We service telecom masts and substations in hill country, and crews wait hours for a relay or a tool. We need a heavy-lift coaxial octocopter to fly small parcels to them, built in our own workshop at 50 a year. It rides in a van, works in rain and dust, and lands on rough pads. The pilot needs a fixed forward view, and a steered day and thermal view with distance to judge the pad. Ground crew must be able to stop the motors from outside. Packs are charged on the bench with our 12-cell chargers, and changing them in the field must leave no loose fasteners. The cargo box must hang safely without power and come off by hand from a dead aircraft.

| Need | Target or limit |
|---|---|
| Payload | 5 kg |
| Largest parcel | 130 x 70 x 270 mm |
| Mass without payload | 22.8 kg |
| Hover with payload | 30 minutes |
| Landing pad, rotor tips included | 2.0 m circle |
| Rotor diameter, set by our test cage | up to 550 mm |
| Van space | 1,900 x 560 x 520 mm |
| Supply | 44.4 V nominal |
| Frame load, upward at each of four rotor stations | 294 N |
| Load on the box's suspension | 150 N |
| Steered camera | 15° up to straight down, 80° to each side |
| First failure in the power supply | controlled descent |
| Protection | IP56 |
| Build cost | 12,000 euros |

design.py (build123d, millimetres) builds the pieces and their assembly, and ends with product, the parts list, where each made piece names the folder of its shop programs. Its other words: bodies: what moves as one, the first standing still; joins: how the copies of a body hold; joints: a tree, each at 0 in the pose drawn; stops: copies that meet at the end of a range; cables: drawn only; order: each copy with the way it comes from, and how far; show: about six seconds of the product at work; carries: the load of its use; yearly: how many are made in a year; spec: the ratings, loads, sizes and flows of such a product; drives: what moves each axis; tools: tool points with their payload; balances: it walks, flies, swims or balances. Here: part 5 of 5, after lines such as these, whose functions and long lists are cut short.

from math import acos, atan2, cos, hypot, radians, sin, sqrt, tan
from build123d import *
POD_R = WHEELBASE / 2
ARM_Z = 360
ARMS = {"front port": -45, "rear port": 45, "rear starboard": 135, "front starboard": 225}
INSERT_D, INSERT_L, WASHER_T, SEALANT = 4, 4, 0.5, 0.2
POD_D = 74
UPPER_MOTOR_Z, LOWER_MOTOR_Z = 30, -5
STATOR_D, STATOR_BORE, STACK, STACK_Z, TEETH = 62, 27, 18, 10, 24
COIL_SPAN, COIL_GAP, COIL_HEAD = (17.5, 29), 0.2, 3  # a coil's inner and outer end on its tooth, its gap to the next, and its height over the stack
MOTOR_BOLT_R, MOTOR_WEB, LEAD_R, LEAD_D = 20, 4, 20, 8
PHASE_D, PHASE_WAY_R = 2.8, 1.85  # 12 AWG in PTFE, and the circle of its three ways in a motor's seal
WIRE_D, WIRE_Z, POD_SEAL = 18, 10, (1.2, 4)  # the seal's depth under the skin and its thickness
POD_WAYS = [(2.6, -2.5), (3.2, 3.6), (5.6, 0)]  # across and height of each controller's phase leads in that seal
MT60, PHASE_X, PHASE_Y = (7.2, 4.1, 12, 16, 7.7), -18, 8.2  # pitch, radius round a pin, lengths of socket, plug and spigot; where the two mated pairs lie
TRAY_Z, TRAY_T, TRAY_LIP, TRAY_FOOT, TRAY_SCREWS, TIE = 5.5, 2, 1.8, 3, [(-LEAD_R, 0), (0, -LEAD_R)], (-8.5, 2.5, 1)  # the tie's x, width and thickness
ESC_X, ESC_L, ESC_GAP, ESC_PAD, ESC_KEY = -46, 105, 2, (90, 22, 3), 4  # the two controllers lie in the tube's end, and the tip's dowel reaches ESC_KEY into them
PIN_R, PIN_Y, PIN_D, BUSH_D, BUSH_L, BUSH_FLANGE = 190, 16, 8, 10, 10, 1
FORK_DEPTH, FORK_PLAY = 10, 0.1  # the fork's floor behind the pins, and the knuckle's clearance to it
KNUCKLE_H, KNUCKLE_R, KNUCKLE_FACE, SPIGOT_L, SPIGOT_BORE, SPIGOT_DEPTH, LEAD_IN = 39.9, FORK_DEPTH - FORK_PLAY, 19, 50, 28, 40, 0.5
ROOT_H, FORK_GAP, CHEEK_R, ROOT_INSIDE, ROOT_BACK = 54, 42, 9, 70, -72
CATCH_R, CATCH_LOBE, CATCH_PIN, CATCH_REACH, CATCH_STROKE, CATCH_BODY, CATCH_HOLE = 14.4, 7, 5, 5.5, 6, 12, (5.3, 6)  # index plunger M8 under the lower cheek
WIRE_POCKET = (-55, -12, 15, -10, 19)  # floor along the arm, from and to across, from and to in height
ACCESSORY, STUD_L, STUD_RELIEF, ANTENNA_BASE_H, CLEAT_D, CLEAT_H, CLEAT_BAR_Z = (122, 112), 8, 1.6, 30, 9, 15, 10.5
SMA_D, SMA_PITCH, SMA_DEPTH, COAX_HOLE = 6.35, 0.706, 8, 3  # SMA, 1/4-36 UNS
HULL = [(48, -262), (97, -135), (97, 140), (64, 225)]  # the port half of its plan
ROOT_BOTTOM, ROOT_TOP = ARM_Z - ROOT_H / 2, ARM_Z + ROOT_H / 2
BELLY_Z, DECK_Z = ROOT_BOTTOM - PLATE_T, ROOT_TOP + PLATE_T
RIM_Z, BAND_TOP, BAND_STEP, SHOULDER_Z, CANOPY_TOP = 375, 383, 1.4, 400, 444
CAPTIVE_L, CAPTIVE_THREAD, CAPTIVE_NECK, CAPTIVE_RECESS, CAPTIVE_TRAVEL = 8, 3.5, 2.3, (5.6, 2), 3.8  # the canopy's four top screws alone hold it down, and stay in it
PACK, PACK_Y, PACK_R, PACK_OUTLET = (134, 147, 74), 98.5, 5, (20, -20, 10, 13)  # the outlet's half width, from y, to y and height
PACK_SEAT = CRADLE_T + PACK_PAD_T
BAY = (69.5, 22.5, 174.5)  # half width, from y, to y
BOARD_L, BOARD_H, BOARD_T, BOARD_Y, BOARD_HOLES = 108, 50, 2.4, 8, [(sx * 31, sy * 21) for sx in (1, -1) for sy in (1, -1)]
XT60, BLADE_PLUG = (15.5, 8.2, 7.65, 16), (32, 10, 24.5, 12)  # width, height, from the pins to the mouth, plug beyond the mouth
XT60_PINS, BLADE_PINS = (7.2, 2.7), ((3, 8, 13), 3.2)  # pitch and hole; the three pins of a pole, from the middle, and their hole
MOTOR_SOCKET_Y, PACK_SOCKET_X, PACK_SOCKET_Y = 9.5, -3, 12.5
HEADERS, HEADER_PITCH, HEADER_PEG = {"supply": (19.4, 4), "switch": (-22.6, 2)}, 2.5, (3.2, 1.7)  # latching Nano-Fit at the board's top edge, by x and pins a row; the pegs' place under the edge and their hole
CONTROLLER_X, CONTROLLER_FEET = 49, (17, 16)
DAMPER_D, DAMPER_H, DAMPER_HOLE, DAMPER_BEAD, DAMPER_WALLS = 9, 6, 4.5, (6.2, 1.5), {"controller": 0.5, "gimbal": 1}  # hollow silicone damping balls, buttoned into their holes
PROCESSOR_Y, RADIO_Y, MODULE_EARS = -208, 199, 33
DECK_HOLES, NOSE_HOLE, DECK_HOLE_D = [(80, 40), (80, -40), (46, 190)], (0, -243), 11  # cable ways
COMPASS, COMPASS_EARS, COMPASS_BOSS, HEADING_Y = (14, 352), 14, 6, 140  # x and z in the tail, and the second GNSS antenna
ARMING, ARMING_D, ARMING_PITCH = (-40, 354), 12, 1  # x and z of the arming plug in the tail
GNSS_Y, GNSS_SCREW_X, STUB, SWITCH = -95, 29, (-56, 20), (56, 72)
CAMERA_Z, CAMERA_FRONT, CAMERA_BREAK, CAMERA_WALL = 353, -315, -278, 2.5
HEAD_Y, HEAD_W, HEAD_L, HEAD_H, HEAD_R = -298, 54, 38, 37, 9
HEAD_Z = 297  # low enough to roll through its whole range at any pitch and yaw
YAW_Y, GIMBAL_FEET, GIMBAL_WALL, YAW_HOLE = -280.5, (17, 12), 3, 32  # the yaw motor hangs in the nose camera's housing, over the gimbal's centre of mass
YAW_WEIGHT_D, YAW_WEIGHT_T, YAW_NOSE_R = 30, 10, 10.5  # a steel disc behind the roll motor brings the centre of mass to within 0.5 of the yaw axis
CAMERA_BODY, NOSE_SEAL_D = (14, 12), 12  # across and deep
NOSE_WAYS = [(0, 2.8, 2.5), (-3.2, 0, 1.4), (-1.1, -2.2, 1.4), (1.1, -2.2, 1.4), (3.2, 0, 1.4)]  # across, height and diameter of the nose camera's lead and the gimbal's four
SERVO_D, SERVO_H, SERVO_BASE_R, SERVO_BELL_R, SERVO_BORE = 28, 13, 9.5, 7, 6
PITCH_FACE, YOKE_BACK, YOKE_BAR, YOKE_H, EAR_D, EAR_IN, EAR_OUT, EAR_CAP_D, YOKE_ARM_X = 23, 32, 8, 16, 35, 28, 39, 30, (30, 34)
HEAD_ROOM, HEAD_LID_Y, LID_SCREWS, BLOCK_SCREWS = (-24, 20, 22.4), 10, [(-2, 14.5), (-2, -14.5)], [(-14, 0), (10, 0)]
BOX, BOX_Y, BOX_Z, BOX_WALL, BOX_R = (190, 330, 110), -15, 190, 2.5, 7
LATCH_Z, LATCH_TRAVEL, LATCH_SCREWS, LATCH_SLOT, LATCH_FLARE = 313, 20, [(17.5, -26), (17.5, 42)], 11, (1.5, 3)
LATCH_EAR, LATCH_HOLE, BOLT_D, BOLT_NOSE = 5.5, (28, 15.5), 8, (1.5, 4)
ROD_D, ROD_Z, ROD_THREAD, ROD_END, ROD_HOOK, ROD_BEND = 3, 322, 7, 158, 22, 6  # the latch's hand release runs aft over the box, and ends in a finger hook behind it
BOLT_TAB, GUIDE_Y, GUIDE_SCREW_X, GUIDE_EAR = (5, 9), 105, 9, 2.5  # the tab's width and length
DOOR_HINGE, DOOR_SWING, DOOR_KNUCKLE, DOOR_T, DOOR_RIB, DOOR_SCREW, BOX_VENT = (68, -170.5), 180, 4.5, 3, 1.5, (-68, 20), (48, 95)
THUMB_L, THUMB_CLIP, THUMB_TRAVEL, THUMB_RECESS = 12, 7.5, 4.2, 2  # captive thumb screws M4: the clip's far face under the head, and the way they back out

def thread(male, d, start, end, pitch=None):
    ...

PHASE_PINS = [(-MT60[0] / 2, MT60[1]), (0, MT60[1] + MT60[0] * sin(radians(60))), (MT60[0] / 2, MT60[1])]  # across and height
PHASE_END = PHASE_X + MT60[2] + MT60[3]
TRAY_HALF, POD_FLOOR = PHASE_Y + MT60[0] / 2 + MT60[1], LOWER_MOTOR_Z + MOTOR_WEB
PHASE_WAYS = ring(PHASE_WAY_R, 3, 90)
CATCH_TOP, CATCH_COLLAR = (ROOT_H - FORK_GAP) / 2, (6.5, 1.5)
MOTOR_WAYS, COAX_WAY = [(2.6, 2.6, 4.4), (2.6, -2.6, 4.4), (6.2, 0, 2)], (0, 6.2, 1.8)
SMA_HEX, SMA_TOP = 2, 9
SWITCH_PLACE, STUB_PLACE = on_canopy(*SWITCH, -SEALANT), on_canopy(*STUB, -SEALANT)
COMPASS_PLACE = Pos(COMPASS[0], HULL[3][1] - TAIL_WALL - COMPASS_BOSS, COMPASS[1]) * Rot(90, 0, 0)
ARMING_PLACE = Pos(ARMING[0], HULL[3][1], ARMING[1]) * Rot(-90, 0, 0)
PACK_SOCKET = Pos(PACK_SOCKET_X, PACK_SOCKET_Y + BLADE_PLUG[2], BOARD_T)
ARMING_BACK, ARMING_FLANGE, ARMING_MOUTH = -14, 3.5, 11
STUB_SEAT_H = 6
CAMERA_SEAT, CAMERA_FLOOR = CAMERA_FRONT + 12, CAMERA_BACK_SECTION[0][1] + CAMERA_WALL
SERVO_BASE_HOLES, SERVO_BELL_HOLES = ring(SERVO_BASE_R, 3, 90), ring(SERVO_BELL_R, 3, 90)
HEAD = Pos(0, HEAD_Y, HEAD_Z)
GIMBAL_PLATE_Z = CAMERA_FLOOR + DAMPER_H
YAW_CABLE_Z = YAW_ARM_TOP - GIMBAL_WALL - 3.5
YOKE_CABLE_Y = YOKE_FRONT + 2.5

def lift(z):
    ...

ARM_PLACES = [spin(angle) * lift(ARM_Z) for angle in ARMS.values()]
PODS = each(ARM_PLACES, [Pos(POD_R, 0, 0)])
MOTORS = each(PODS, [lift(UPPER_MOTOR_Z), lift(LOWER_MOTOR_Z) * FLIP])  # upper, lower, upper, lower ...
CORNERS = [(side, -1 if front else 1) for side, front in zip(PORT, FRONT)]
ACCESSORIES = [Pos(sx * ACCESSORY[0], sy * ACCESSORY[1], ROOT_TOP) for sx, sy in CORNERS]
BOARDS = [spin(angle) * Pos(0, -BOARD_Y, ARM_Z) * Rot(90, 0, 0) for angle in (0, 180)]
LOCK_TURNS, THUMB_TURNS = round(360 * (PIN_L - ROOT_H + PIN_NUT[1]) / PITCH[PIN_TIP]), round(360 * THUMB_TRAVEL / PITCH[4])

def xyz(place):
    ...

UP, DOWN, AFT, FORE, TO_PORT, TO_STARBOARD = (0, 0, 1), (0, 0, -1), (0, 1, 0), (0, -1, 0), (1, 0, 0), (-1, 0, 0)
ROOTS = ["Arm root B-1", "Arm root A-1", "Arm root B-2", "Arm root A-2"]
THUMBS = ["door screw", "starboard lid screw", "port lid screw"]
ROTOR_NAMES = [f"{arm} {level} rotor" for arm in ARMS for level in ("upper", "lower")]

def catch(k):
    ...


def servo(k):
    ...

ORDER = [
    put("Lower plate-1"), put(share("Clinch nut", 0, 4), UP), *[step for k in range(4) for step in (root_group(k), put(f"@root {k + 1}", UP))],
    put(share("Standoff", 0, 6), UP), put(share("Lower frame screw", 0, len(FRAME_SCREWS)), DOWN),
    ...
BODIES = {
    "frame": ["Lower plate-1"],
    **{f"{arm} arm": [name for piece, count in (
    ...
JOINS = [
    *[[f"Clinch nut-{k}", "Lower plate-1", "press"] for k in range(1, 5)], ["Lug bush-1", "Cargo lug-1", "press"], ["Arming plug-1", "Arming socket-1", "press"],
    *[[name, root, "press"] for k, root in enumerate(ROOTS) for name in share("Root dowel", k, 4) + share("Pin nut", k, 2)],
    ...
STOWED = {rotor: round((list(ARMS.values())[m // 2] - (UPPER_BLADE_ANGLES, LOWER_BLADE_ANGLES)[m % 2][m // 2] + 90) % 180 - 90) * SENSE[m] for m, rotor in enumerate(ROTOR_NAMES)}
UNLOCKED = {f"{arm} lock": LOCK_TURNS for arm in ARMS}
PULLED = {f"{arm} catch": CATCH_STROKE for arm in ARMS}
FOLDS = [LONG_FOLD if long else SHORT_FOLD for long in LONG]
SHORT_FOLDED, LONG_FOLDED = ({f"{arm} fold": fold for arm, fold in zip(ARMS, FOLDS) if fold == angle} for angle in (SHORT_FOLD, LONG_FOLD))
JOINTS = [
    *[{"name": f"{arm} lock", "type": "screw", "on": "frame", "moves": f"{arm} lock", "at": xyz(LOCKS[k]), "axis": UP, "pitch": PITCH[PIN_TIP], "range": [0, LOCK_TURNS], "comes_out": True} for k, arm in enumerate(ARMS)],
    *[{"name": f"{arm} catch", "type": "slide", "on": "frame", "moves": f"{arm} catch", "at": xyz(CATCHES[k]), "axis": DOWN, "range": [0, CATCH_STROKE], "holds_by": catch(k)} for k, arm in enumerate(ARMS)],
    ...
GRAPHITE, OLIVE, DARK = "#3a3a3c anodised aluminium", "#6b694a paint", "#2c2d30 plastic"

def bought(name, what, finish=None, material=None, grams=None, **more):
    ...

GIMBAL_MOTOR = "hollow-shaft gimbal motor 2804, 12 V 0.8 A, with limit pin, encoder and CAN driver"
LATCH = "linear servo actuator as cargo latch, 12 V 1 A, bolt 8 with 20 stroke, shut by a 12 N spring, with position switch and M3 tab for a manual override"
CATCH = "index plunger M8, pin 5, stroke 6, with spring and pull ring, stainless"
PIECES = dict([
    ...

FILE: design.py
    bought("Catch body", CATCH, "blackened steel", "stainless steel 303", 7, threads=[thread(True, 8, (0, 0, 0), (0, 0, CATCH_TOP))]), bought("Catch pin", CATCH, "stainless steel", "stainless steel 303", 5),
    bought("Lug bush", "low-friction polymer plain bush 10 x 12 x 8", "#d8d0a0 plastic", "acetal (POM)", 0.4),
    bought("Hinge bush", "flanged plain bush 8 x 10 x 10, ISO 3547, PTFE-lined bronze", "#55564e plastic", "phosphor bronze", 3),
    # On their four balls the flight controller (55 g) and the gimbal (330 g) ring at 30 Hz up and down and at 15 Hz sideways; the rotors turn at 80 Hz in the hover, of which less than a fifth gets through.
    bought("Rubber mount", "hollow silicone damping ball 9 x 6, 20 Shore A, 0.5 N/mm", "black rubber", "silicone", 0.2),
    bought("Gimbal mount", "hollow silicone damping ball 9 x 6, 40 Shore A, 3 N/mm", "black rubber", "silicone", 0.3),

    bought("Gimbal sleeve", "silicone sleeve 8 x 6 x 4", "black rubber", "silicone", 0.1), bought("Lens seal", "silicone sleeve 15 x 13.75 x 4", "black rubber", "silicone", 0.1),
    *[bought(name, what, "black rubber", "rubber EPDM", grams) for name, what, grams in (
        ("Arm grommet", "split cable grommet 18", 1), ("Arm seal", "split cable seal 18, six ways", 2), ("Antenna arm seal", "split cable seal 18, seven ways", 2),
        ("Pod seal", "split cable seal 18 x 4, six ways", 1), ("Nose seal", "split cable seal 12, five ways", 0.5))],
    *[bought(name, f"self-adhesive EPDM sponge {what}", "black rubber", "foam", grams) for name, what, grams in (
        ("Canopy seal", "strip 4 x 3", 4), ("Panel seal", "strip 3 x 2", 0.2), ("Door seal", "strip 3 x 2", 0.4), ("Lid seal", "strip 3 x 2", 0.5), ("Controller pad", "pad 90 x 22 x 3, on both faces", 0.8), ("Sway pad", "ring 26 x 22 x 4, soft", 0.1))],
    bought("Phase seal", "split silicone cable seal 8 x 10, three ways", "black rubber", "silicone", 0.4), bought("Trunnion sleeve", "silicone sleeve 5 x 3 x 9", "black rubber", "silicone", 0.1),
    bought("Deck grommet", "cable grommet 11", "black rubber", "rubber EPDM", 0.3), bought("Lead sleeve", "silicone sleeve 8 x 6 x 10", "black rubber", "silicone", 0.3),
    bought("Sealing washer", "rubber sealing washer 3 x 6", "black rubber", "rubber EPDM", 0.02), bought("Socket gasket", "flat rubber gasket 12 x 17", "black rubber", "rubber EPDM", 0.2),
    bought("Hull vent", "membrane vent plug 4", "stainless steel", None, 0.5), bought("Box vent", "membrane vent plug 10", "#55543c plastic", None, 2),
    bought("Battery", "lithium-ion battery pack 12S 44.4 V 16 Ah 200 A (250 A for 10 s), tabless cells, 20 milliohm, with protection, balancer, fuse, thermistor, lead, charging port and handle", "#20242c plastic", None, 3100),
    *[bought(name, what, "#e0b020 plastic", None, grams) for name, what, grams in (
        ("Motor socket", "XT60PW-F board socket 60 A", 5), ("Motor plug", "XT60 plug 60 A", 4),
        ("Pack socket", "right-angle blade power socket, two poles of three blades, 60 V DC 240 A", 22), ("Pack plug", "blade power plug, two poles of three blades, 60 V DC 240 A", 20))],
    bought("Arming socket", "push-pull panel socket IP67, M12 x 1, four poles 60 V 4 A", "black plastic", None, 8, threads=[thread(True, ARMING_D, (0, 0, 1), (0, 0, ARMING_BACK), ARMING_PITCH)]),
    bought("Arming plug", "push-pull shunt plug IP67, M12, four poles in two links", "#b02018 plastic", None, 6),
    bought("Socket nut", "panel nut M12 x 1", "black plastic", None, 1, threads=[thread(False, ARMING_D, (0, 0, 0), (0, 0, 4), ARMING_PITCH)]),
    bought("Canopy screw", "captive button head screw M3 x 8, neck 2.3, with locking patch", "blackened steel", "stainless steel 304", 0.5, threads=[thread(True, 3, (0, 0, CAPTIVE_THREAD - CAPTIVE_L), (0, 0, -CAPTIVE_L))]),
    bought("Rim stud", "low-head shoulder screw 4 x 2.6, M3", "blackened steel", "stainless steel 304", 0.9, threads=[thread(True, 3, (0, 0, 0), (0, 0, -INSERT_L))]),
    bought("Retaining washer", "rubber retaining and sealing washer 2.3 x 6", "black rubber", "rubber EPDM", 0.02),
    bought("Pack pad", "self-adhesive thermal pad 134 x 147 x 0.5, glass-reinforced silicone", "#8a8a90 rubber", "silicone", 20),
    bought("Battery strap", "hook-and-loop battery strap 20 x 550, with buckle", "black fabric", "fabric", 9, flexible=True),
    bought("Flight controller", "flight controller 12 V 3 W, three IMUs, barometer, two CAN buses", "#d06a1c plastic", None, 55),
    bought("Image processor", "image processor module 12 V 10 W", "aluminium", None, 110), bought("Radio", "AES-256 command and video radio 12 V 6 W", "aluminium", None, 60),
    bought("GNSS receiver", "GPS and NavIC receiver with two-antenna heading, 5 V 0.9 W", "black plastic", None, 45, threads=[thread(False, 3, (x, 0, 0), (x, 0, -6)) for x in (GNSS_SCREW_X, -GNSS_SCREW_X)]),
    bought("Heading antenna", "GNSS patch antenna 36 x 36 with lead", "black plastic", None, 25), bought("Compass", "CAN compass module 5 V 0.1 W", "black plastic", None, 6),
    bought("Stop switch", "latching two-pole push switch IP67, gold contacts, M8 x 0.75, 60 V 0.1 A", "#3a3a3c plastic", None, 5, threads=[thread(True, 8, (0, 0, 2.5), (0, 0, -8), 0.75)]),
    bought("Stub antenna", "stub antenna 868 MHz with spigot and lead", "blackened steel", None, 7),
    bought("Antenna jack", "screw-in SMA jack with 1.8 pigtail", "brass", None, 4, threads=[thread(True, SMA_D, (0, 0, z0), (0, 0, z1), SMA_PITCH) for z0, z1 in ((0, -6), (SMA_HEX, SMA_TOP))]),
    bought("Rod antenna", "rod antenna 2.4 GHz with SMA coupling", "#55565a plastic", None, 12, threads=[thread(False, SMA_D, (0, 0, SMA_HEX + 1.5), (0, 0, SMA_TOP), SMA_PITCH)]),
    bought("Nose camera", "sealed HD camera 14 x 14, IP67, 12 V 2 W, with M12 lens", "#1c2c50 plastic", None, 10), bought("Lens glass", "coated glass window 19.6 x 2", "clear", "glass", 1.5),
    bought("Thermal window", "germanium window 13.6 x 9.6 x 1, coated for 8 to 14 um", "#8a6428 plastic", None, 0.7),
    bought("Gimbal stator", GIMBAL_MOTOR, "black plastic", None, 22, threads=[thread(False, 2, (x, y, 0), (x, y, 3.8)) for x, y in SERVO_BASE_HOLES]),
    bought("Gimbal rotor", GIMBAL_MOTOR, "black plastic", None, 15, threads=[thread(False, 2, (x, y, SERVO_H), (x, y, SERVO_H - 3.8)) for x, y in SERVO_BELL_HOLES]),
    bought("Sensor block", "sealed daylight and thermal camera block with laser range finder, 12 V 4 W", "black plastic", None, 43,
           threads=[thread(False, 2, (x, HEAD_LID_Y, z), (x, HEAD_LID_Y - 4, z)) for x, z in BLOCK_SCREWS]),
    bought("Tether bar", "hardened stainless dowel pin 4 x 24, ISO 8734", "stainless steel", None, 2.4), bought("Door pin", "stainless round bar 4 h9 x 90", "stainless steel", "stainless steel 304", 9),
    bought("Latch case", LATCH, GRAPHITE, None, 105), bought("Latch bolt", LATCH, "stainless steel", "stainless steel 304", 17, threads=[thread(False, ROD_D, *[(0, ROD_Z - LATCH_Z, z) for z in (0, BOLT_TAB[1])])]),
    bought("Thumb screw", "captive knurled thumb screw M4 x 12 with clip groove and locking patch", "blackened steel", "stainless steel 304", 4, threads=[thread(True, 4, (0, 0, -THUMB_CLIP - 0.05), (0, 0, -THUMB_L))]),
    *[bought(name, what, *(("blackened steel", "stainless steel 304") if what.startswith(("ISO7380", "ISO4762", "ISO10642", "ISO4026", "ISO2338", "TAPPING")) else ())) for what, names in {
        "ISO7380 M3x6": ("GNSS screw", "Module screw", "Lower cap screw", "Tray screw", "Guide screw"), "ISO7380 M4x8": ("Cradle screw",),
        "ISO7380 M4x10": ("Lower frame screw", "Upper frame screw", "Pod screw", "Lug screw"), "ISO7380 M4x14": ("Plate screw",), "ISO7380 M4x16": ("Leg screw",),
        "ISO7380 M5x10": ("Shaft screw",), "ISO7380 M6x8": ("Blanking screw",),
        "ISO4762 M2x6": ("Gimbal stator screw", "Gimbal rotor screw", "Sensor screw"), "ISO4762 M2x16": ("Weight screw",), "ISO4762 M4x10": ("Latch screw", "Motor screw"), "ISO4762 M4x12": ("Hub screw",),
        "ISO4762 M4x14": ("Pinch screw",), "ISO4762 M5x16": ("Belly screw",), "ISO4762 M8x20": ("Socket screw",),
        "ISO10642 M3x10": ("Hub cap screw",), "ISO10642 M5x20": ("Blade screw",), "ISO4026 M3x3": ("Skid screw",), "ISO4035 M8x0.75": ("Switch nut",),
        "TAPPING 2.9x9.5": ("Hull screw", "Carrier screw", "Housing screw", "Panel screw", "Board screw"), "TAPPING 2.2x9.5": ("Camera screw", "Lid screw", "Idler screw", "Compass screw"),
        "ISO2338 4x6": ("Tube dowel",), "ISO2338 4x10": ("Tip dowel",), "ISO2338 5x10": ("Root dowel",), "DIN6799 2.3": ("Thumb clip",),
        "INSERT M3x4": ("Canopy insert",), "INSERT M4x6": ("Box insert",), "CLINCH M5": ("Clinch nut",), "CLINCH M6": ("Pin nut",), "ORING 6.5x1": ("Lock ring",)}.items() for name in names]])


def lead(d, finish, *corners, body="frame"):
    """A cable along straight runs, bent to 3.3 diameters at each corner; a name among the corners changes the body."""
    points, bodies = [], []
    for corner in corners:
        if isinstance(corner, str):
            body = corner
        else:
            points.append(corner.position if isinstance(corner, Location) else Vector(*corner))
            bodies.append(body)
    ways = [(b - a).normalized() for a, b in zip(points, points[1:])]
    through = [(bodies[0], points[0], ways[0])]
    for body, point, before, after in zip(bodies[1:], points[1:], ways, ways[1:]):
        cut = 3.3 * d * tan(radians(before.get_angle(after)) / 2)
        through += [(body, point - before * cut, before), (body, point + after * cut, after)] if cut > 0.2 else [(body, point, after)]
    through.append((bodies[-1], points[-1], ways[-1]))
    return {"d": d, "finish": finish, "through": [[body, [round(v, 2) for v in point], [round(v, 4) for v in heading]] for body, point, heading in through]}


RED, BLACK, WHITE = "#b02018 plastic", "black rubber", "#d8d8d0 plastic"
PLUG_END, PLUG_Y = BOARD_L / 2 + XT60[3], BOARD_Y + BOARD_T + XT60[1] / 2
RUN_X, RUN_Y, RUN_END, RUN_Z = BAY[0] + 2.5, BAY[1] - 1, BAY[2] + 1.5, DECK_Z + 4  # the ways round the packs, on the upper plate
SUPPLY_X, SUPPLY_Z = (84.5, 89), {1: ARM_Z + 10.6, -1: ARM_Z - 8.1}  # the motors' leads along the side walls: from the near and the far board, aft and forward
CONTROLLER_Z, CONTROLLER_SIDES = DECK_Z + DAMPER_H + 7, [CONTROLLER_X + side * (CONTROLLER_FEET[0] + 4) for side in (1, -1)]
PROCESSOR_FRONT, PROCESSOR_BACK, RADIO_FRONT = PROCESSOR_Y - 23, PROCESSOR_Y + 23, RADIO_Y - 16
OUTLET_Z = ROOT_BOTTOM + PACK_SEAT + PACK[2] + PACK_OUTLET[3] / 2
COIL_R, COIL_STEP, COIL_POINTS, LOOP_Z = 9.5, 10, 19, 419  # the canopy's leads lie in loops on the packs, so that it can be lifted and unplugged, which switches the aircraft off


def in_arm(k, along, across, z):
    return ARM_PLACES[k] * Pos(PIN_R + along, across, z)


def down_arm(k, index, side, level):
    """One of MOTOR_WAYS, from its side of the seal to the upper (1) or lower (-1) motor's controller. The seal grips it; it slides in the knuckle, and the bundle lies in the tube in a loose coil with 60 of slack for the fold."""
    (across, z, _), twist = MOTOR_WAYS[index], side != level
    start, end, inlet = KNUCKLE_FACE + SPIGOT_L, POD_R - PIN_R + ESC_X - ESC_L, (level * (across + 3), z)
    across, z = side * across, -z if twist else z
    coil = [in_arm(k, start + 26 + COIL_STEP * j, COIL_R * sin(radians(60 * j)), COIL_R * cos(radians(60 * j))) * Rot(180 * twist * j / (COIL_POINTS - 1), 0, 0) * Pos(0, across, z) for j in range(COIL_POINTS)]
    return [*[in_arm(k, along, across, z) for along in (ROOT_BACK - 12, -FORK_DEPTH - 6)], f"{list(ARMS)[k]} arm", *[in_arm(k, along, across, z) for along in (2 - KNUCKLE_R, start)], *coil,
            *[in_arm(k, along, *inlet) for along in (end - 8, end)]]


def phase_leads(m):
    """From the controller through the pod's seal to its socket; and from the plug in a loop round the chamber, and through the motor's seal to the winding."""
    pod, level, body, wall = PODS[m // 2], -1 if m % 2 else 1, f"{list(ARMS)[m // 2]} arm", sum(POD_SEAL) - POD_D / 2
    loop_z = (POD_FLOOR + UPPER_MOTOR_Z - MOTOR_WEB) / 2 + 2.5 * level
    for j, ((seal_y, seal_z), (pin_y, pin_z), (way_x, way_y)) in enumerate(zip(POD_WAYS, PHASE_PINS, (PHASE_WAYS[0], *PHASE_WAYS[:0:-1]))):
        inlet, pin, wide = (level * seal_y, WIRE_Z + seal_z), (level * (PHASE_Y + pin_y), TRAY_Z + pin_z), LEAD_R + 3 * j
        yield lead(PHASE_D, BLACK, *[pod * Pos(x, *at) for x, at in ((ESC_X, inlet), (wall + 2.5, inlet), (PHASE_X - 2.5, pin), (PHASE_X + 0.5, pin))], body=body)
        loop = [(wide, pin[0], pin[1]), (wide, -level * (9.5 + j), loop_z), (wide - 8.5 - j, -level * (wide - 1.8), loop_z), (way_x, level * (way_y - LEAD_R), loop_z)]
        yield lead(PHASE_D, BLACK, pod * Pos(PHASE_END, *pin), *[pod * Pos(*p) for p in loop], MOTORS[m] * Pos(way_x, way_y - LEAD_R, STACK_Z - COIL_HEAD), body=body)


def arm_leads(k):
    """The front board feeds the upper motor and the rear board the lower one. On each board the upper sockets serve the rear arms, and the lower ones the front arms."""
    (sx, sy), (hole_x, hole_y) = CORNERS[k], DECK_HOLES[0]
    for level in (1, -1):
        far = level == sy
        side, x, y = sx * sy * (-1 if far else 1), sx * SUPPLY_X[far], -level * PLUG_Y
        for index, finish in enumerate((RED, BLACK)):
            pole = (1, -1)[index] * (1 if side == level else -1)
            plug_z, run_z = ARM_Z + sy * MOTOR_SOCKET_Y + pole * XT60_PINS[0] / 2, SUPPLY_Z[sy] + pole * MOTOR_WAYS[index][2] / 2
            yield lead(MOTOR_WAYS[index][2], finish, (sx * PLUG_END, y, plug_z), (x, y, run_z), (x, sy * (47 if far else 33), run_z), *down_arm(k, index, side, level))
        x, y, z = sx * (hole_x + (1.6 if far else -1.6)), sy * (4.8 if far else 7.2), CONTROLLER_Z + 1
        over = (sx * 90, sy * 65, ARM_Z + 16) if far else (sx * 71, sy * 58, ARM_Z + 16)
        yield lead(MOTOR_WAYS[2][2], WHITE, (CONTROLLER_SIDES[sx < 0], y, z), (x, y, z), (x, sy * (hole_y + 2), z), (x, sy * (hole_y + 2), ARM_Z + 19), over, *down_arm(k, 2, side, level))


def pack_leads():
    """Two cores to each pole."""
    _, high, _, length = BLADE_PLUG
    for board, sy in zip(BOARDS, (-1, 1)):
        for across in (-11, -5, 5, 11):
            x, y, z = (board * PACK_SOCKET * Pos(across, length, high / 2)).position
            yield lead(5.5, RED if across > 0 else BLACK, (x, y, z), (x, y, z + 26), *[(x, sy * (PACK_Y + PACK_OUTLET[1] - ahead), OUTLET_Z) for ahead in (16, 0)])


def header(board, name, across=0):
    """Where a lead leaves a header of the front (0) or rear (1) board, upward."""
    return tuple((BOARDS[board] * Pos(HEADERS[name][0] + across, BOARD_H / 2 - 2, BOARD_T + 3)).position)


def aux_leads():
    for board, side, end in ((0, 1, PROCESSOR_BACK), (1, -1, RADIO_FRONT)):
        x, y, z = header(board, "supply", 2)
        yield lead(2, RED, (x, y, z), (x, y, RUN_Z + 12), (x + side * 8, -side * RUN_Y, RUN_Z + 12), (side * RUN_X, -side * RUN_Y, RUN_Z), (side * RUN_X, -side * RUN_END, RUN_Z), (side * 20, -side * RUN_END, RUN_Z), (side * 20, end, RUN_Z))
    (x, y, z), lane = header(0, "supply", -4.5), -RUN_X - 3.5
    yield lead(2, RED, (x, y, z), (x, y, RUN_Z + 6), (x, -3, RUN_Z + 6), (lane, -3, RUN_Z + 1), (lane, RUN_END - 4, RUN_Z + 1), (-RUN_X + 6, RUN_END + 3, RUN_Z + 1), (-25, RUN_END + 3, RUN_Z + 1), (-25, RADIO_FRONT, RUN_Z + 1))
    for board, pole in ((0, -1), (1, 1)):
        (x, y, z), lane, (hole_x, hole_y) = header(board, "switch", 1.25), -RUN_X - 7, DECK_HOLES[2]
        high, hole_x = RUN_Z + 4 + pole, pole * 1.2 - hole_x
        yield lead(1.6, RED, (x, y, z), (x, y, high + 4), (x, 3 * board - 1, high + 4), (lane, 3 * board - 1, high), (lane, RUN_END - 12, high), (hole_x - 12, hole_y - 6, high), (hole_x, hole_y, high),
                   (hole_x, hole_y, ARMING[1]), ARMING_PLACE * Pos(pole * 1.2, 0, ARMING_BACK - 6), ARMING_PLACE * Pos(pole * 1.2, 0, ARMING_BACK))
    x, y, z = header(0, "supply", -2)
    yield lead(2.5, RED, (x, y, z), (x, y, CONTROLLER_Z + 8), (CONTROLLER_SIDES[1] + 8, y, CONTROLLER_Z + 8))
    x, y, z = header(1, "supply", -2)
    yield lead(2.5, RED, (x, y, z), (x, y, CONTROLLER_Z - 2.5), (x + 6, 0, CONTROLLER_Z - 2.5), (CONTROLLER_SIDES[1], 0, CONTROLLER_Z - 2.5))
    for board, pole in ((0, -1.5), (1, 1.5)):
        (x, y, z), end = header(board, "switch", -1.25), (SWITCH_PLACE * Pos(pole, 0, -9)).position
        loop = [(32 + pole, 50, LOOP_Z), (32 + pole, 140 - pole, LOOP_Z), (48 - pole, 140 - pole, LOOP_Z), (48 - pole, end.Y + 14, LOOP_Z - 3 + pole)]
        yield lead(1.6, BLACK, (x, y, z), (x, y, LOOP_Z), *([] if board else [(x, 0, LOOP_Z), (24, 0, LOOP_Z + 2), (27, 30, LOOP_Z + 2)]), *loop, "canopy", end)
    x, y, z, low = DECK_HOLES[0][0] - 1.5, DECK_HOLES[0][1] - 2, CONTROLLER_Z - 2.5, ROOT_BOTTOM + 8
    yield lead(2.5, RED, (CONTROLLER_SIDES[0], 10.5, z), (x, 10.5, z), (x, y, z), (x, y, low), (x - 2, RUN_Y - 1, low), (LATCH_HOLE[0] + 16, RUN_Y - 1, low + 2), (*LATCH_HOLE, low + 2), (*LATCH_HOLE, LATCH_Z + 2), (12, LATCH_HOLE[1], LATCH_Z + 2))
    yield lead(2.5, BLACK, (CONTROLLER_X - 6, -CONTROLLER_FEET[1] - 4, CONTROLLER_Z + 9), (CONTROLLER_X - 6, -40, LOOP_Z), (CONTROLLER_X - 6, -150, LOOP_Z), "canopy", (14, -150, CANOPY_TOP - 12), (14, GNSS_Y - 22, CANOPY_TOP - 9))
    yield lead(1.8, BLACK, (0, GNSS_Y + 22, CANOPY_TOP - 6), (0, HEADING_Y - 18, CANOPY_TOP - 6), body="canopy")
    z = RUN_Z + 3
    front, rear = ([(CONTROLLER_SIDES[0] - 8, side * 16, CONTROLLER_Z + 8), (RUN_X, side * 16, CONTROLLER_Z + 8), (RUN_X, side * 70, z), (RUN_X, side * RUN_END, z)] for side in (-1, 1))
    yield lead(2, WHITE, *front, (20, -RUN_END, z), (20, PROCESSOR_BACK, z))
    yield lead(2, WHITE, *rear, (*DECK_HOLES[2], z + 2), (*DECK_HOLES[2], COMPASS[1]), (COMPASS[0], DECK_HOLES[2][1], COMPASS[1]), COMPASS_PLACE * lift(8))
    yield lead(2, WHITE, (-12, PROCESSOR_BACK, z), (-12, -RUN_END, z), (-RUN_X, -RUN_END, z), (-RUN_X, RUN_END, z), (-20, RUN_END, z), (-20, RADIO_FRONT, z))
    z += 3
    yield lead(1.8, BLACK, (-14, RADIO_FRONT, z), (-14, RUN_END, z), (-RUN_X + 1, RUN_END, z), (-RUN_X + 1, 14, z + 4), (-36, 14, z + 8), (-36, 14, LOOP_Z), (-34, 140, LOOP_Z), (-50, 140, LOOP_Z),
               (-50, 40, LOOP_Z), "canopy", (*STUB, LOOP_Z), (*STUB, STUB_PLACE.position.Z + STUB_SEAT_H - 5))
    z += 2.2
    (x, y, _), drop = ACCESSORIES[2].position, (-DECK_HOLES[0][0], DECK_HOLES[0][1] - 2)
    yield lead(1.8, BLACK, (-8, RADIO_FRONT, z), (-8, RUN_END, z), (-RUN_X + 1, RUN_END, z), (-RUN_X - 3, 100, z), (*drop, z - 2), (*drop, ARM_Z + 17),
               *[in_arm(2, along, *COAX_WAY[:2]) for along in (ROOT_BACK - 10, WIRE_POCKET[0] + 8)], (x, y, ARM_Z + 7), (x, y, ROOT_TOP + ANTENNA_BASE_H - 6))


def camera_leads():
    """From the image processor through the nose's seal. The gimbal's four go down the yaw motor's bore, and three of them back round the weight into the roll motor's."""
    def to_nose(k):
        x, z, _ = NOSE_WAYS[k]
        y = NOSE_HOLE[1] - 0.8 * z
        return [(x, PROCESSOR_FRONT, RUN_Z + 8 + z), (x, y, RUN_Z + 8 + z), (x, y, CAMERA_Z + z), (x, HULL[0][1] - 5, CAMERA_Z + z)]

    def to_yaw(k, x, y):
        return [*to_nose(k), (x, YAW_Y + y, CAMERA_Z - y), (x, YAW_Y + y, GIMBAL_PLATE_Z)]

    def to_roll(k, x, y):
        back = HEAD_Y + YOKE_BACK + SERVO_H
        turn = back + GIMBAL_WALL + YAW_WEIGHT_T + 6 - y
        return [*to_yaw(k, x, y), "yaw arm", (x, YAW_Y + y, YAW_CABLE_Z + y), (x, turn, YAW_CABLE_Z + y), (x, turn, HEAD_Z + y), (x, back, HEAD_Z + y)]

    yield lead(NOSE_WAYS[0][2], BLACK, *to_nose(0), (0, CAMERA_SEAT + CAMERA_BODY[1], CAMERA_Z + NOSE_WAYS[0][1]))
    yield lead(1.4, BLACK, *to_yaw(2, -0.9, 0.9), (-0.9, YAW_Y + SERVO_BORE / 2, GIMBAL_PLATE_Z - 4))
    yield lead(1.4, BLACK, *to_roll(3, 0.9, 0.9), (0.9, HEAD_Y + YOKE_BACK + SERVO_H - 4, HEAD_Z + SERVO_BORE / 2))
    yield lead(1.4, BLACK, *to_roll(4, 0.9, -0.9), "roll yoke", *[HEAD * Pos(x, y, 0) for x, y in ((1.5, YOKE_CABLE_Y), (YOKE_ARM_X[1] + 1.2, YOKE_CABLE_Y), (YOKE_ARM_X[1] + 1.2, SERVO_D / 2))])
    yield lead(1.4, BLACK, *to_roll(1, -0.9, -0.9), "roll yoke", *[HEAD * Pos(x, y, 0) for x, y in ((-1.5, YOKE_CABLE_Y), (2.5 - EAR_OUT, YOKE_CABLE_Y), (2.5 - EAR_OUT, 0))], "camera head", HEAD * Pos(HEAD_ROOM[0] + 2, 0, 0))


# Rails: each 12S pack (44.4 V, 200 A, 250 A for 10 s) feeds its own power board by two 10 AWG cores a pole and a 240 A blade plug: 58 A in the hover, 185 A at full throttle, 237 A at the motors' peak.
# The front pack drives the four upper motors and the rear pack the four lower ones. Each four are two of each hand, one at each corner.
# One pack alone is an emergency descent. Loaded to 28.9 kg, its four rotors need 71 N each: 6,200 rpm, 41 A and 35.3 V, a third over their rating for the minute that it takes. Near the reserve the pack gives
# 155 A at 37.7 V, which leaves 12% of thrust to steer with. With the box dropped they need 56 N, 33 A and 31 V, the pack gives 105 A at 38.7 V, and 47% is left.
# A pack's 20 milliohm make 67 W in the hover: 17 K over a flight, less what its cradle leads into the lower plate. The packs are changed for each flight, and charged outside the aircraft.
# Each board makes 12 V 5 A (TPS54560B, 400 kHz) behind a fuse, 0.39 ohm that damp the ring of plugging in, and a 51 V suppressor; a 13 V suppressor blows that fuse if the converter shorts. Every branch has its own fuse.
# Both boards feed the flight controller's two inputs (0.35 A) and, each through an ideal diode (LTC4412), the radio, through whose data lead the image processor and the nose camera run (1.5 A), and the servo rail with the cargo latch (1 A).
# So either board alone keeps command, the nose camera's video and the latch. The front one also feeds the gimbal and its sensors, through the image processor's connector (1.8 A): 4.7 A with all of them on it.
# The flight controller gives 5 V 0.2 A to the GNSS receiver, which takes the heading from its two antennas, and to the compass in the tail, 140 from the nearest main lead.
# Rotors: one 80 A speed controller for each motor in the arm's tube, with two 12 AWG cores and an XT60 plug, three 12 AWG phase leads and an MT60 plug in the pod (31 A for good, 59 A peak), and a CAN pair from the flight controller,
# on which it reports its current. They are sensorless and have no brakes. Gimbal: a driver and encoder in each motor, on 12 V and CAN. Latch: driver and position switch inside, on 12 V and a PWM line.
# The stop switch is also the master switch, with a pole and a loop of 2 mA for each board. Only while that loop is shut does the converter run, and only through the arming plug's link does it go on to the gates of the four MOSFETs in the motors' returns.
# So an open switch, an unplugged canopy or a broken lead cuts its board's motors within a millisecond and its converter just after, and one broken lead costs one board at most.
# With the arming plug pulled the avionics and the latch work and the motors are dead; a capacitor on each converter's enable keeps the avionics running while the plug goes in.
# The gates rise slowly from the pack itself: that spares the plugs their spark, and a fault on 12 V stops no motor.
# Every core of the motors' supply is drawn; a small many-cored lead is drawn as one cable, and the small plugs at its ends are left out
CABLES = [
    *pack_leads(), *[cable for k in range(4) for cable in arm_leads(k)],
    *[cable for m in range(8) for cable in phase_leads(m)],
    *aux_leads(), *camera_leads()]

product = {
    "name": "Coaxial X8 cargo multirotor", "yearly": 50, "balances": True,
    "pieces": PIECES, "bodies": BODIES, "joins": JOINS, "joints": JOINTS, "order": ORDER, "cables": CABLES,
    "stops": [
        *[{"joint": f"{arm} fold", "at": at, "between": [f"Knuckle-{k + 1}", ROOTS[k]]} for k, arm in enumerate(ARMS) for at in (0, FOLDS[k])],
        *[{"joint": f"{arm} catch", "at": at, "between": catch(k)} for k, arm in enumerate(ARMS) for at in (0, CATCH_STROKE)],
        {"joint": "lid", "at": 0, "between": ["Box lid-1", "Cargo box-1"]}, {"joint": "canopy", "at": 0, "between": ["Canopy-1", "Nose hull-1"]},
        *[{"joint": "door", "at": at, "between": ["Box door-1", "Cargo box-1"]} for at in (0, DOOR_SWING)],
        *[{"joint": "cargo latch", "at": at, "between": ["Latch bolt-1", "Latch case-1"]} for at in (0, LATCH_TRAVEL)]],
    # 210 rpm/V is 0.0455 N m/A, on 0.14 ohm: 31 A for good and 59 A at the peak. The controllers govern the speed at 7,000 rpm, which takes 41 V; there the upper rotor lifts 90 N for 2.4 N m and the lower one 55 N: 59 kg in all.
    "drives": [
        *[{"joint": rotor, "by": [f"Stator core-{m + 1}", f"Magnet ring-{m + 1}"], "rated": 1.4, "peak": 2.7, "speed": 42000} for m, rotor in enumerate(ROTOR_NAMES)],
        *[{"joint": f"gimbal {axis}", "by": servo(k), "rated": 0.05, "peak": 0.08, "speed": 90} for k, axis in enumerate(("yaw", "roll", "pitch"))],
        {"joint": "cargo latch", "by": ["Latch case-1", "Latch bolt-1"], "rated": 60, "peak": 100, "speed": 25}],
    "tools": [{"on": "Cargo box-1", "at": [0, BOX_Y, BOX_Z + BOX[2] / 2], "payload_kg": 5}],
    "carries": [{"on": ["Cargo box-1"], "newtons": 150}],  # three times the payload, as the belly mount's proof load
    "spec": {"grams": 22800, "volts": 44.4, "ip": 56, "loads": [{"on": f"Pod housing-{k + 1}", "newtons": 294, "way": UP, "at": xyz(pod)} for k, pod in enumerate(PODS[:2])]},
    "show": [
        {"move": {**{rotor: 1080 for rotor in ROTOR_NAMES}, "gimbal yaw": 60, "gimbal roll": 15, "gimbal pitch": -30}, "seconds": 1.4, "steady": True},
        {"move": {**{rotor: 2160 for rotor in ROTOR_NAMES}, "gimbal yaw": -30, "gimbal roll": -12, "gimbal pitch": -85, "cargo latch": LATCH_TRAVEL}, "seconds": 1.4, "steady": True},
        {"move": {**{rotor: 2880 for rotor in ROTOR_NAMES}, "cargo drop": BOX_Z - 4}, "seconds": 0.9, "steady": True},
        {"move": {**{rotor: 3240 + STOWED[rotor] for rotor in ROTOR_NAMES}, "gimbal yaw": 0, "gimbal roll": 0, "gimbal pitch": 0, **UNLOCKED, **PULLED, THUMBS[0]: THUMB_TURNS}, "seconds": 0.9},
        {"move": {**SHORT_FOLDED, "door": 120}, "seconds": 0.9},
        {"move": LONG_FOLDED, "seconds": 1.3},
        {"move": {name: 0 for name in PULLED}, "seconds": 0.3}]}
